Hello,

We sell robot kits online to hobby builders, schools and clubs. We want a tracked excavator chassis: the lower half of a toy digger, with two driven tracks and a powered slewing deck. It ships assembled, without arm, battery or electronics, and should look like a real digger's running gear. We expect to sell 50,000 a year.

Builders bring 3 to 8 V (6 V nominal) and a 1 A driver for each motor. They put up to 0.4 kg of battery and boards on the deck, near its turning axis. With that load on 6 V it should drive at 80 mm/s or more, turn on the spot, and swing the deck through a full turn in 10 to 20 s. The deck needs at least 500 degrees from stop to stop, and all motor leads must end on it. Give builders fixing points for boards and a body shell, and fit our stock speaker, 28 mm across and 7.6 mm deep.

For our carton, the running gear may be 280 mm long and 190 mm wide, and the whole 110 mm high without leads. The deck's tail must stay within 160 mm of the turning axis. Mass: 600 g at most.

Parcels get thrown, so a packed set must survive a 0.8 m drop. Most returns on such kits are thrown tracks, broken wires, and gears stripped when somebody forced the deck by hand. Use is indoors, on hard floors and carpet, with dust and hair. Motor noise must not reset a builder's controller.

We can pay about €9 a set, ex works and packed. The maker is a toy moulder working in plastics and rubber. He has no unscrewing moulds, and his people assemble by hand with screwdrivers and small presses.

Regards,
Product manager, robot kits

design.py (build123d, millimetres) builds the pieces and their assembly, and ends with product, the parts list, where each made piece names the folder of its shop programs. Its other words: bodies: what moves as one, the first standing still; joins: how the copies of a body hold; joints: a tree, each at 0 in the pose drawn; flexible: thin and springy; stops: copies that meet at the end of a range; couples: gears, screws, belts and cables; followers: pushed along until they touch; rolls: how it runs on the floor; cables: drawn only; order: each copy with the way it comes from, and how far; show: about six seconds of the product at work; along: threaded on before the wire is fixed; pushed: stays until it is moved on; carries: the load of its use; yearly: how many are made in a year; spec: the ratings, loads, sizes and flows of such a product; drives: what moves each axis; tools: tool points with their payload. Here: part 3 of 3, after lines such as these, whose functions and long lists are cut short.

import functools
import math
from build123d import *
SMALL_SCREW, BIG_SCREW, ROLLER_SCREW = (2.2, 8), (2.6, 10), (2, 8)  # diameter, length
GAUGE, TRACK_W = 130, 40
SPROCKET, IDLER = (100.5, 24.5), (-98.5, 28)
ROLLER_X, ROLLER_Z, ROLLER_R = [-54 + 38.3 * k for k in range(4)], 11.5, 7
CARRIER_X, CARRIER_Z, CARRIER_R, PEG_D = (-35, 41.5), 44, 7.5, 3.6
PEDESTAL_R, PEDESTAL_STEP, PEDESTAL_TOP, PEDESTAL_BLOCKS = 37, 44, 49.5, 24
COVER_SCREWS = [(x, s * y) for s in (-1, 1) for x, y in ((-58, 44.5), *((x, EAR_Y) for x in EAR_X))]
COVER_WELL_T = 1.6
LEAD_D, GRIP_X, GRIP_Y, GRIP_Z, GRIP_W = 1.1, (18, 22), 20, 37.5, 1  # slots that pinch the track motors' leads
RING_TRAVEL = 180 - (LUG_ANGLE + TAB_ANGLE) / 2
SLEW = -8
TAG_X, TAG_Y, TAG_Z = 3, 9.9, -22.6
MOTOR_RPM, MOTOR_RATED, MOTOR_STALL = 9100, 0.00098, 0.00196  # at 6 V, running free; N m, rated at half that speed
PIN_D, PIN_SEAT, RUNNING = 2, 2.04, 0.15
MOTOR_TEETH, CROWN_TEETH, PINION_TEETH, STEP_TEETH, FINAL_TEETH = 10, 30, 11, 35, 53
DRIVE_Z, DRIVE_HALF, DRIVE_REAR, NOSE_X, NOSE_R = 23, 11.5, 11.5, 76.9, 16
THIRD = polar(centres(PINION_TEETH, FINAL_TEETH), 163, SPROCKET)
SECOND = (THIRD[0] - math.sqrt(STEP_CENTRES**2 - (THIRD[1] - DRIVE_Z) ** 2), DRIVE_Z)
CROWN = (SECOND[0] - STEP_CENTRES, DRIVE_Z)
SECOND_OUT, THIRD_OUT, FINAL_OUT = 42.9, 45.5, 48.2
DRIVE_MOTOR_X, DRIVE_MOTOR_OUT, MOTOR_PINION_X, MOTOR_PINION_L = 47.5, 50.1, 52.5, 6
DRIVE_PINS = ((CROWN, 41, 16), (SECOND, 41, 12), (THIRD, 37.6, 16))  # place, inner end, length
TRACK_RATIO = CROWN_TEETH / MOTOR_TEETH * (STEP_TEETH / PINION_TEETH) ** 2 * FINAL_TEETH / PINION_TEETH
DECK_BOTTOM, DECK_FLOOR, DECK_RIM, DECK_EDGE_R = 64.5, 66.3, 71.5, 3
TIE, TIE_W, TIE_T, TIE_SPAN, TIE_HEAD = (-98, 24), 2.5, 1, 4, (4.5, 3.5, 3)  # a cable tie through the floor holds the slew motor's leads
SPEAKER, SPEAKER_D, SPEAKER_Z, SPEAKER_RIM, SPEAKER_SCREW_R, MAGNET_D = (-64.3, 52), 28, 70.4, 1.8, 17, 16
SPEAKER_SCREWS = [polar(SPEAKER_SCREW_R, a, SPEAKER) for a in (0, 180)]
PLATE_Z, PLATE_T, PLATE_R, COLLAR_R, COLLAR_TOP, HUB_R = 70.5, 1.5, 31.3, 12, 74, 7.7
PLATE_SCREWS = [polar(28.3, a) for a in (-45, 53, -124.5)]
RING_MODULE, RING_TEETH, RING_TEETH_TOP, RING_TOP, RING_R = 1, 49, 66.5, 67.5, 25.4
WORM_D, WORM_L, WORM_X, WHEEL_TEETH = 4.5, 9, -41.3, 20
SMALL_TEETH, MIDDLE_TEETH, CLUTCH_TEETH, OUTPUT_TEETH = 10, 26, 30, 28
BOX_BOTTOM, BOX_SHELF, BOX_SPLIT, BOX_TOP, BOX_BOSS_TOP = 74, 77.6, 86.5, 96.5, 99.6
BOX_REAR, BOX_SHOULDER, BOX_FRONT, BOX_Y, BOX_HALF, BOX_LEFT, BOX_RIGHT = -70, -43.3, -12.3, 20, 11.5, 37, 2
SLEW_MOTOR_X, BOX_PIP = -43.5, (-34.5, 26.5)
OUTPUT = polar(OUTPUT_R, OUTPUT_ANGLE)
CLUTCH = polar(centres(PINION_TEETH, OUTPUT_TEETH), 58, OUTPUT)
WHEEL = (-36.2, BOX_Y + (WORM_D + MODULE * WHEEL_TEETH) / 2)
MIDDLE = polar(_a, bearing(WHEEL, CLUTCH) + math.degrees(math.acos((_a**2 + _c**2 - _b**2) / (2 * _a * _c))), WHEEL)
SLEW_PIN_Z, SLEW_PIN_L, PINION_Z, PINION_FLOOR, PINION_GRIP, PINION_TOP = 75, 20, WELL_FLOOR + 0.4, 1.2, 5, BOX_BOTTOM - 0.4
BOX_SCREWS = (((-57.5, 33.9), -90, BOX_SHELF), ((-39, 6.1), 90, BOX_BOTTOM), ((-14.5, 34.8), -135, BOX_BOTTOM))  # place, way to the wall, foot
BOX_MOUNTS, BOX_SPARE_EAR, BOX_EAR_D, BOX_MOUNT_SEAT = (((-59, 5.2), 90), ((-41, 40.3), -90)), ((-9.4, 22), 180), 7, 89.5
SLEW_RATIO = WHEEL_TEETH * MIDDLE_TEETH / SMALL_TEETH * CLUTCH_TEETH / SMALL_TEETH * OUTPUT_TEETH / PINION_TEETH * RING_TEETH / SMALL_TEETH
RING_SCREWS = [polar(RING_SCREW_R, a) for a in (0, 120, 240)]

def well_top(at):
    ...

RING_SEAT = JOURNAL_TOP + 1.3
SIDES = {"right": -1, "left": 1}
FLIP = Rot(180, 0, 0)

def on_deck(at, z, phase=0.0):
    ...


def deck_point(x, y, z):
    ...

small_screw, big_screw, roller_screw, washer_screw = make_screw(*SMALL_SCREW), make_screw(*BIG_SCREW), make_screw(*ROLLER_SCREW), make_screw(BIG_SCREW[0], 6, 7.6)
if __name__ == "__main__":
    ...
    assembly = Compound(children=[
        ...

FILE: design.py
        *[Pos(*at, well_top(at) - COVER_WELL_T) * FLIP * big_screw for at in COVER_SCREWS],  # Cover screw
        *[Pos(*at, RING_SEAT) * big_screw for at in RING_SCREWS],  # Ring screw
        *[on_deck(at, PLATE_Z + PLATE_T) * small_screw for at in PLATE_SCREWS],  # Plate screw
        *[on_deck(at, BOX_SPLIT - 2) * FLIP * small_screw for at, way, foot in BOX_SCREWS],  # Case screw
        *[on_deck(at, BOX_MOUNT_SEAT) * big_screw for at, way in BOX_MOUNTS],  # Mount screw
        *[on_deck(at, SPEAKER_Z + SPEAKER_RIM) * washer_screw for at in SPEAKER_SCREWS],  # Speaker screw
    ])


# ---------------------------------------------------------------- The product
BLACK, ORANGE, BEIGE, NATURAL = "#2b2b30 plastic", "#f0960f plastic", "#d9d2c8 plastic", "#eeeeea plastic"
MOTOR_NAME, SPEAKER_NAME = "small brushed DC motor 130, 6 V, 9100 rpm, knurled shaft", "small loudspeaker 28 x 7.6, 8 ohm, 0.5 W"
UP, DOWN, X_AXIS, Y_AXIS = [0, 0, 1], [0, 0, -1], [1, 0, 0], [0, 1, 0]
DECK_X = deck_point(1, 0, 0)


def made(names, material, finish):
    return {name: {"folder": name.lower().replace(" ", "_"), "material": material, "finish": finish} for name in names}


def screws(names, size, finish="zinc steel"):
    return {name: {"bought": f"TAPPING {size[0]}x{size[1]}", "finish": finish} for name in names}


def copies(name, *numbers):
    return [f"{name}-{n}" for n in numbers]


def put(names, way=None, travel=40):
    return {"put": [names] if isinstance(names, str) else names, **({"from": way, "travel": travel} if way else {})}


def hinge(name, on, at, axis, **more):
    return {"name": name, "type": "hinge", "on": on, "moves": name, "at": at, "axis": axis, **more}


def couple(follows, drive, ratio, *between):
    return {"follows": follows, "drive": drive, "ratio": ratio, "between": list(between)}


def motor_steps(n, pinion, axis):
    return {"group": f"motor {n}", "steps": [put([f"Motor-{n}", f"Motor shaft-{n}"]), put(pinion, axis, 15)]}


def track_unit(side):
    """Bodies, joints, gear pairs, joins and steps of one side."""
    s, n = SIDES[side], list(SIDES).index(side) + 1
    out, inward, name = [0, s, 0], [0, -s, 0], side.capitalize()
    second, third = copies("Step gear", 2 * n - 1, 2 * n)
    carriers, four = copies("Carrier roller", 2 * n - 1, 2 * n), range(4 * n - 3, 4 * n + 1)
    wheels = [*copies("Road wheel", 3 * n - 2, 3 * n - 1), f"Narrow wheel-{n}", f"Road wheel-{3 * n}"]
    road = {f"road wheel {k}": ((x, ROLLER_Z), GAUGE / 2, [wheel]) for k, (x, wheel) in enumerate(zip(ROLLER_X, wheels), 1)}
    turning = {"track": (SPROCKET, GAUGE / 2, [f"Sprocket-{n}", f"Axle-{n}", f"Final gear-{n}"]), "idler": (IDLER, GAUGE / 2, [f"Idler-{n}"]),
               "third gear": (THIRD, FINAL_OUT, [third]), "second gear": (SECOND, THIRD_OUT, [second]), "crown gear": (CROWN, FINAL_OUT, [f"Crown gear-{n}"]),
               "rear carrier": ((CARRIER_X[0], CARRIER_Z), GAUGE / 2, carriers[:1]), "front carrier": ((CARRIER_X[1], CARRIER_Z), GAUGE / 2, carriers[1:]), **road}
    return {
        "bodies": {**{f"{side} {part}": held for part, (at, y, held) in turning.items()}, f"{side} rotor": [f"Motor shaft-{n}", f"Motor pinion-{n}"]},
        "joints": [*(hinge(f"{side} {part}", "frame", [at[0], s * y, at[1]], Y_AXIS) for part, (at, y, held) in turning.items()),
                   hinge(f"{side} rotor", "frame", [DRIVE_MOTOR_X, s * DRIVE_MOTOR_OUT, DRIVE_Z], X_AXIS)],
        "couples": [couple(f"{side} third gear", f"{side} track", -FINAL_TEETH / PINION_TEETH, third, f"Final gear-{n}"),
                    couple(f"{side} second gear", f"{side} third gear", -STEP_TEETH / PINION_TEETH, second, third),
                    couple(f"{side} crown gear", f"{side} second gear", -STEP_TEETH / PINION_TEETH, f"Crown gear-{n}", second),
                    couple(f"{side} rotor", f"{side} crown gear", s * CROWN_TEETH / MOTOR_TEETH, f"Motor pinion-{n}", f"Crown gear-{n}"),
                    *({"follows": f"{side} {part}", "drive": f"{side} track", "between": [turning[part][2][0], f"Sprocket-{n}"], "belt": f"Track-{n}"}
                      for part in ("idler", "rear carrier", "front carrier", *road))],
        "joins": [[f"Motor pinion-{n}", f"Motor shaft-{n}", "press"], [f"Final gear-{n}", f"Axle-{n}", "press"], [f"Sprocket-{n}", f"Axle-{n}", "press"],
                  [f"Idler pin-{n}", f"Inner cheek-{n}", "press"], [f"Capacitor-{n}", f"Motor-{n}", "solder"]],
        "drives": [{"joint": f"{side} track", "by": [f"Motor-{n}", f"Motor shaft-{n}"], "rated": round(MOTOR_RATED * TRACK_RATIO * TRACK_EFFICIENCY, 3),
                    "peak": round(MOTOR_STALL * TRACK_RATIO * TRACK_EFFICIENCY, 3), "speed": round(6 * MOTOR_RPM / TRACK_RATIO)}],
        "drive steps": [motor_steps(n, f"Motor pinion-{n}", X_AXIS), {"group": f"{side} axle", "steps": [put(f"Axle-{n}"), put(f"Final gear-{n}", inward, 25)]},
                        {"group": f"{side} drive", "steps": [
                            put(f"{name} case-1"), put([f"Short pin-{n}", *copies("Long pin", 2 * n - 1, 2 * n)], out, 25), put(second, out, 20), put(third, out, 20),
                            put(f"@{side} axle", out, 25), put(f"@motor {n}", out, 20), put(f"Capacitor-{n}", inward, 12), put(f"Crown gear-{n}", out, 20),
                            put(f"{name} lid-1", out, 30), put(copies("Drive screw", *four), out, 25)]},
                        put(f"@{side} drive", DOWN, 45)],
        "frame steps": [{"group": f"{side} side", "steps": [put(f"{name} frame-1"), put(f"Idler pin-{n}", out, 35), put([f"Idler-{n}", *carriers], inward, 35),
                                                            put(f"Inner cheek-{n}", inward, 15), put(copies("Cheek screw", 2 * n - 1, 2 * n), inward, 15)]},
                        put(wheels, out, 25), put(f"@{side} side", out, 45), put(copies("Roller screw", *four), out, 20), put(f"Sprocket-{n}", out, 30), put(f"Track-{n}", out, 50)],
    }


def lead(finish, on_frame, on_deck_points=()):
    """A 26 AWG lead through points of the frame, then of the deck."""
    points = [("frame", list(p)) for p in on_frame] + [("deck", deck_point(*p)) for p in on_deck_points]
    ways = [Vector(points[min(k + 1, len(points) - 1)][1]) - Vector(points[max(k - 1, 0)][1]) for k in range(len(points))]
    return {"d": LEAD_D, "finish": f"{finish} plastic", "through": [[body, p, [round(v, 3) for v in way.normalized()]] for (body, p), way in zip(points, ways)]}


def rise(s, pole, x, y):
    """From a track motor's tag through its grip, then with a loop of slack up the pivot's bore."""
    tag_x, z, grip = DRIVE_MOTOR_X + TAG_Z, DRIVE_Z + pole * TAG_X, GRIP_X[pole > 0]
    return [(tag_x, s * (DRIVE_MOTOR_OUT - TAG_Y - 0.8), z), (tag_x, s * (33 - pole), z + 1.5), (grip + 0.5, s * 28, GRIP_Z - 4),
            *((grip, s * (GRIP_Y + dy), GRIP_Z) for dy in (2, 0, -2)), (grip - 2, s * 11, GRIP_Z - 5), (9 + x, s * 6, z + 5), (x, y, 42), (x, y, 60), (x, y, 72)]


def slew_tag(pole):
    return SLEW_MOTOR_X + TAG_Z, BOX_Y + pole * TAG_X, BOX_SPLIT + TAG_Y + 0.8


def tie_run(pole):
    """Down to the deck's floor and through the cable tie."""
    return [(TIE[0] + x, TIE[1] + 0.6 * pole, DECK_FLOOR + z) for x, z in ((5.5, 3.7), (3, 0.9), (1, 0.6), (-1, 0.6), (-4, 0.9))]


TRACK_EFFICIENCY, SLEW_EFFICIENCY, CLUTCH_LIMIT = 0.6, 0.145, 0.34  # the slew's once its grease is gone (0.27 greased); the limit in N m on the deck
PAYLOAD = 0.4  # kg: the builder's battery and boards, estimated
UNITS = [track_unit(side) for side in SIDES]
SLEW_PARTS = {"slew output": (OUTPUT, ["Output shaft-1", "Output gear-1", "Slew pinion-1"]),
              "slew clutch": (CLUTCH, ["Clutch shaft-1", "Clutch pinion-1", "Clutch gear-1", "Clutch spring-1"]),
              "slew middle": (MIDDLE, ["Middle gear-1"]), "slew wheel": (WHEEL, ["Worm wheel-1"])}


def gathered(key):
    return [item for unit in UNITS for item in unit[key]]


product = {
    "name": "Tracked excavator chassis with slewing deck",
    "yearly": 50000,
    "pieces": {
        **made(["Centre frame", "Bottom cover", "Right frame", "Left frame", "Inner cheek", "Sprocket", "Idler", "Carrier roller",
                "Right case", "Left case", "Right lid", "Left lid", "Pivot plate"], "ABS", BLACK),
        **made(["Deck"], "ABS", ORANGE),
        **made(["Slew case", "Slew lid"], "ABS", BEIGE),
        **made(["Track"], "rubber", "black rubber"),
        **made(["Slew ring", "Stop ring", "Road wheel", "Narrow wheel"], "acetal (POM)", BLACK),
        **made(["Crown gear", "Step gear", "Final gear", "Worm wheel", "Middle gear", "Clutch gear", "Output gear", "Slew pinion"], "acetal (POM)", NATURAL),
        **made(["Motor pinion", "Worm", "Clutch pinion"], "PA6", NATURAL),
        **made(["Axle", "Clutch shaft", "Output shaft"], "cold-heading steel C10C", "steel"),
        **made(["Idler pin"], "cold-heading steel C10C", "zinc steel"),
        **made(["Clutch spring"], "spring steel", "steel"),
        "Motor": {"bought": MOTOR_NAME, "material": "steel", "finish": "zinc steel", "grams": 16.3},
        "Motor shaft": {"bought": MOTOR_NAME, "material": "steel", "finish": "steel", "grams": 0.9},
        "Capacitor": {"bought": "ceramic disc capacitor 100 nF 50 V", "material": "ceramic", "finish": "#c9812f plastic", "grams": 0.1},
        "Speaker frame": {"bought": SPEAKER_NAME, "material": "ABS", "finish": BLACK, "grams": 0.9},
        "Speaker magnet": {"bought": SPEAKER_NAME, "material": "steel", "finish": "zinc steel", "grams": 4.6},
        "Speaker cone": {"bought": SPEAKER_NAME, "material": "polyester film", "finish": "black", "grams": 0.15, "flexible": True},
        "Speaker tags": {"bought": SPEAKER_NAME, "material": "epoxy board with solder pads", "finish": "#dcdcd2 plastic", "grams": 0.05},
        "Cable tie": {"bought": "cable tie 2.5 x 100", "material": "PA66", "finish": BLACK, "grams": 0.1, "flexible": True},
        "Short pin": {"bought": f"ISO2338 {PIN_D}x{DRIVE_PINS[1][2]}"},
        "Long pin": {"bought": f"ISO2338 {PIN_D}x{DRIVE_PINS[0][2]}"},
        "Slew pin": {"bought": f"ISO2338 {PIN_D}x{SLEW_PIN_L}"},
        **screws(["Drive screw", "Cheek screw", "Plate screw", "Case screw"], SMALL_SCREW),
        **screws(["Cover screw", "Ring screw", "Mount screw"], BIG_SCREW),
        **screws(["Roller screw"], ROLLER_SCREW, "blackened steel"),
        "Speaker screw": {"bought": "washer-head tapping screw 2.6 x 6", "material": "steel", "finish": "zinc steel", "grams": 0.45,
                          "threads": [{"male": True, "d": BIG_SCREW[0], "pitch": -1.17, "from": [0, 0, 0], "to": [0, 0, -6]}]},
    },
    "bodies": {
        "frame": ["Centre frame-1"],
        "deck": ["Deck-1", "Pivot plate-1", "Slew case-1", "Slew lid-1", "Motor-3", "Capacitor-3", *copies("Slew pin", 1, 2),
                 "Speaker frame-1", "Speaker magnet-1", "Speaker cone-1", "Speaker tags-1", "Cable tie-1", *copies("Plate screw", 1, 2, 3),
                 *copies("Case screw", 1, 2, 3), *copies("Mount screw", 1, 2), *copies("Speaker screw", 1, 2)],
        "stop ring": ["Stop ring-1"],
        "slew rotor": ["Motor shaft-3", "Worm-1"],
        **{name: held for name, (at, held) in SLEW_PARTS.items()},
        **{name: held for unit in UNITS for name, held in unit["bodies"].items()},
    },
    "joins": [*gathered("joins"), ["Worm-1", "Motor shaft-3", "press"], ["Capacitor-3", "Motor-3", "solder"], ["Clutch pinion-1", "Clutch shaft-1", "press"],
              ["Output gear-1", "Output shaft-1", "press"], ["Slew pinion-1", "Output shaft-1", "press"]],
    "joints": [hinge("slew", "frame", [0, 0, DECK_BOTTOM], UP, moves="deck", range=[-2 * RING_TRAVEL - SLEW, 2 * RING_TRAVEL - SLEW]),
               hinge("stop ring", "frame", [0, 0, PEDESTAL_TOP + 1], UP, range=[-RING_TRAVEL, RING_TRAVEL]),
               *(hinge(name, "deck", deck_point(*at, BOX_SPLIT), UP) for name, (at, held) in SLEW_PARTS.items()),
               hinge("slew rotor", "deck", deck_point(SLEW_MOTOR_X, BOX_Y, BOX_SPLIT), DECK_X),
               *gathered("joints")],
    "followers": [{"joint": "stop ring", "between": ["Stop ring-1", "Deck-1"], "pushed": True}],
    "stops": [{"joint": "stop ring", "at": s * RING_TRAVEL, "between": ["Stop ring-1", "Centre frame-1"]} for s in (-1, 1)],
    "couples": [*gathered("couples"),
                couple("slew output", "slew", RING_TEETH / SMALL_TEETH, "Slew pinion-1", "Slew ring-1"),
                couple("slew clutch", "slew output", -OUTPUT_TEETH / PINION_TEETH, "Clutch pinion-1", "Output gear-1"),
                couple("slew middle", "slew clutch", -CLUTCH_TEETH / SMALL_TEETH, "Middle gear-1", "Clutch gear-1"),
                couple("slew wheel", "slew middle", -MIDDLE_TEETH / SMALL_TEETH, "Worm wheel-1", "Middle gear-1"),
                couple("slew rotor", "slew wheel", -WHEEL_TEETH, "Worm-1", "Worm wheel-1")],
    "drives": [*gathered("drives"),
               {"joint": "slew", "by": ["Motor-3", "Motor shaft-3"], "rated": round(MOTOR_RATED * SLEW_RATIO * SLEW_EFFICIENCY, 2), "peak": CLUTCH_LIMIT,
                "speed": round(6 * MOTOR_RPM / SLEW_RATIO)}],
    "rolls": {"along": X_AXIS, "wheels": [["right track", "Sprocket-1"], ["left track", "Sprocket-2"]]},  # the sprockets roll on the tracks, and these on the floor
    "tools": [{"on": "Deck-1", "at": [0, 0, COLLAR_TOP], "payload_kg": PAYLOAD}],

    # Supply: 3 to 8 V DC, 6 V nominal, from the builder's battery, switch, fuse and three reversing drivers of 1 A; the chassis is sold with bare leads.
    # A jammed track has no clutch, and a plain 1 A driver never cuts its motor off: each track motor needs a thermal cut-out, which the model still lacks.
    # Right track motor, 0.25 A running, 0.5 A stalled: red and white leads, up the pivot.
    # Left track motor, the same: black and blue leads, up the pivot.
    # Slew motor, the same: red and black leads on the deck, under a cable tie. Each motor has 100 nF across its tags.
    # The leads are soldered to the tags before their drive goes in, and the pairs of the track motors are pressed into their grips before the cover.
    # The speaker, 8 ohm 0.5 W, is sold with bare tags. There is no brake, encoder, sensor or stop button.
    "cables": [lead("red", [*rise(-1, 1, 2, -1.5), (5.5, -4, 94), (0, -4, 110), (-10, -2, 121), (-13, 0, 131), (-11, 2, 141)]),
               lead("white", [*rise(-1, -1, -0.5, -2.5), (3.5, -6, 85), (7.5, -8, 93), (-3, -8, 105), (-11, -6, 121), (-15, -4, 138)]),
               lead("black", [*rise(1, -1, -2, 0.5), (-0.5, 2, 98), (3, 4, 114), (14, 6, 131), (28, 8, 140), (35, 9, 141), (38, 9, 137)]),
               lead("blue", rise(1, 1, 1, 2)[:-1] + [(1, 1.5, 70)], [(2, -3, 75.5), (7, -13, 76.5), (15, -20, 75.5), (26, -28.5, 74), (33.5, -34, 73.5), (40, -36.5, 73), (51, -48, 73), (63, -59.5, 72), (72, -65.5, 71), (82, -69.5, 71)]),
               lead("red", [], [slew_tag(1), (-71, 23, 101), (-82, 22, 97), (-91, 24, 87), (-91.3, 24.6, 76), *tie_run(1), (-106, 28, 68)]),
               lead("black", [], [slew_tag(-1), (-73, 18, 101), (-85, 20, 92), (-90.5, 22.5, 84), (-91.3, 23.2, 76), *tie_run(-1), (-108, 20, 67.6)])],
    "order": [put("Centre frame-1"), *gathered("drive steps"), put("Bottom cover-1", DOWN), put(copies("Cover screw", *range(1, 7)), DOWN), *gathered("frame steps"),
              put("Stop ring-1", UP, 30), put("Deck-1", UP, 30), put("Slew ring-1", UP, 30), put(copies("Ring screw", 1, 2, 3), UP, 35),
              put("Pivot plate-1", UP, 25), put(copies("Plate screw", 1, 2, 3), UP, 30),
              motor_steps(3, "Worm-1", DECK_X),
              {"group": "clutch", "steps": [put("Clutch shaft-1"), put("Clutch spring-1", DOWN, 25), put("Clutch gear-1", DOWN, 20), put("Clutch pinion-1", DOWN, 15)]},
              {"group": "output", "steps": [put("Output shaft-1"), put("Output gear-1", UP, 25)]},
              {"group": "slew drive", "steps": [
                  put("Slew case-1"), put(copies("Slew pin", 1, 2), UP, 25), put("@output", UP, 35), put("Slew pinion-1", DOWN, 15), put("@clutch", UP, 30), put("@motor 3", UP, 20),
                  put("Worm wheel-1", UP, 20), put("Middle gear-1", UP, 20), put("Slew lid-1", UP, 25), put(copies("Case screw", 1, 2, 3), DOWN, 30),
                  put("Capacitor-3", UP, 10)]},
              put("@slew drive", UP, 35), put(copies("Mount screw", 1, 2), UP, 25), put("Cable tie-1", UP, 25),
              put(["Speaker frame-1", "Speaker magnet-1", "Speaker cone-1", "Speaker tags-1"], UP, 25), put(copies("Speaker screw", 1, 2), UP, 25)],
    "show": [{"move": {"roll": 150}, "seconds": 1.3}, {"move": {"slew": 2 * RING_TRAVEL}, "seconds": 2.4}, {"move": {"slew": 0, "roll": 0}, "seconds": 2.4}],
    "carries": [{"on": ["Deck-1"], "newtons": round(9.81 * PAYLOAD)}],
    "spec": {"grams": 521, "volts": 6, "size": [None, 170, 100]},
}
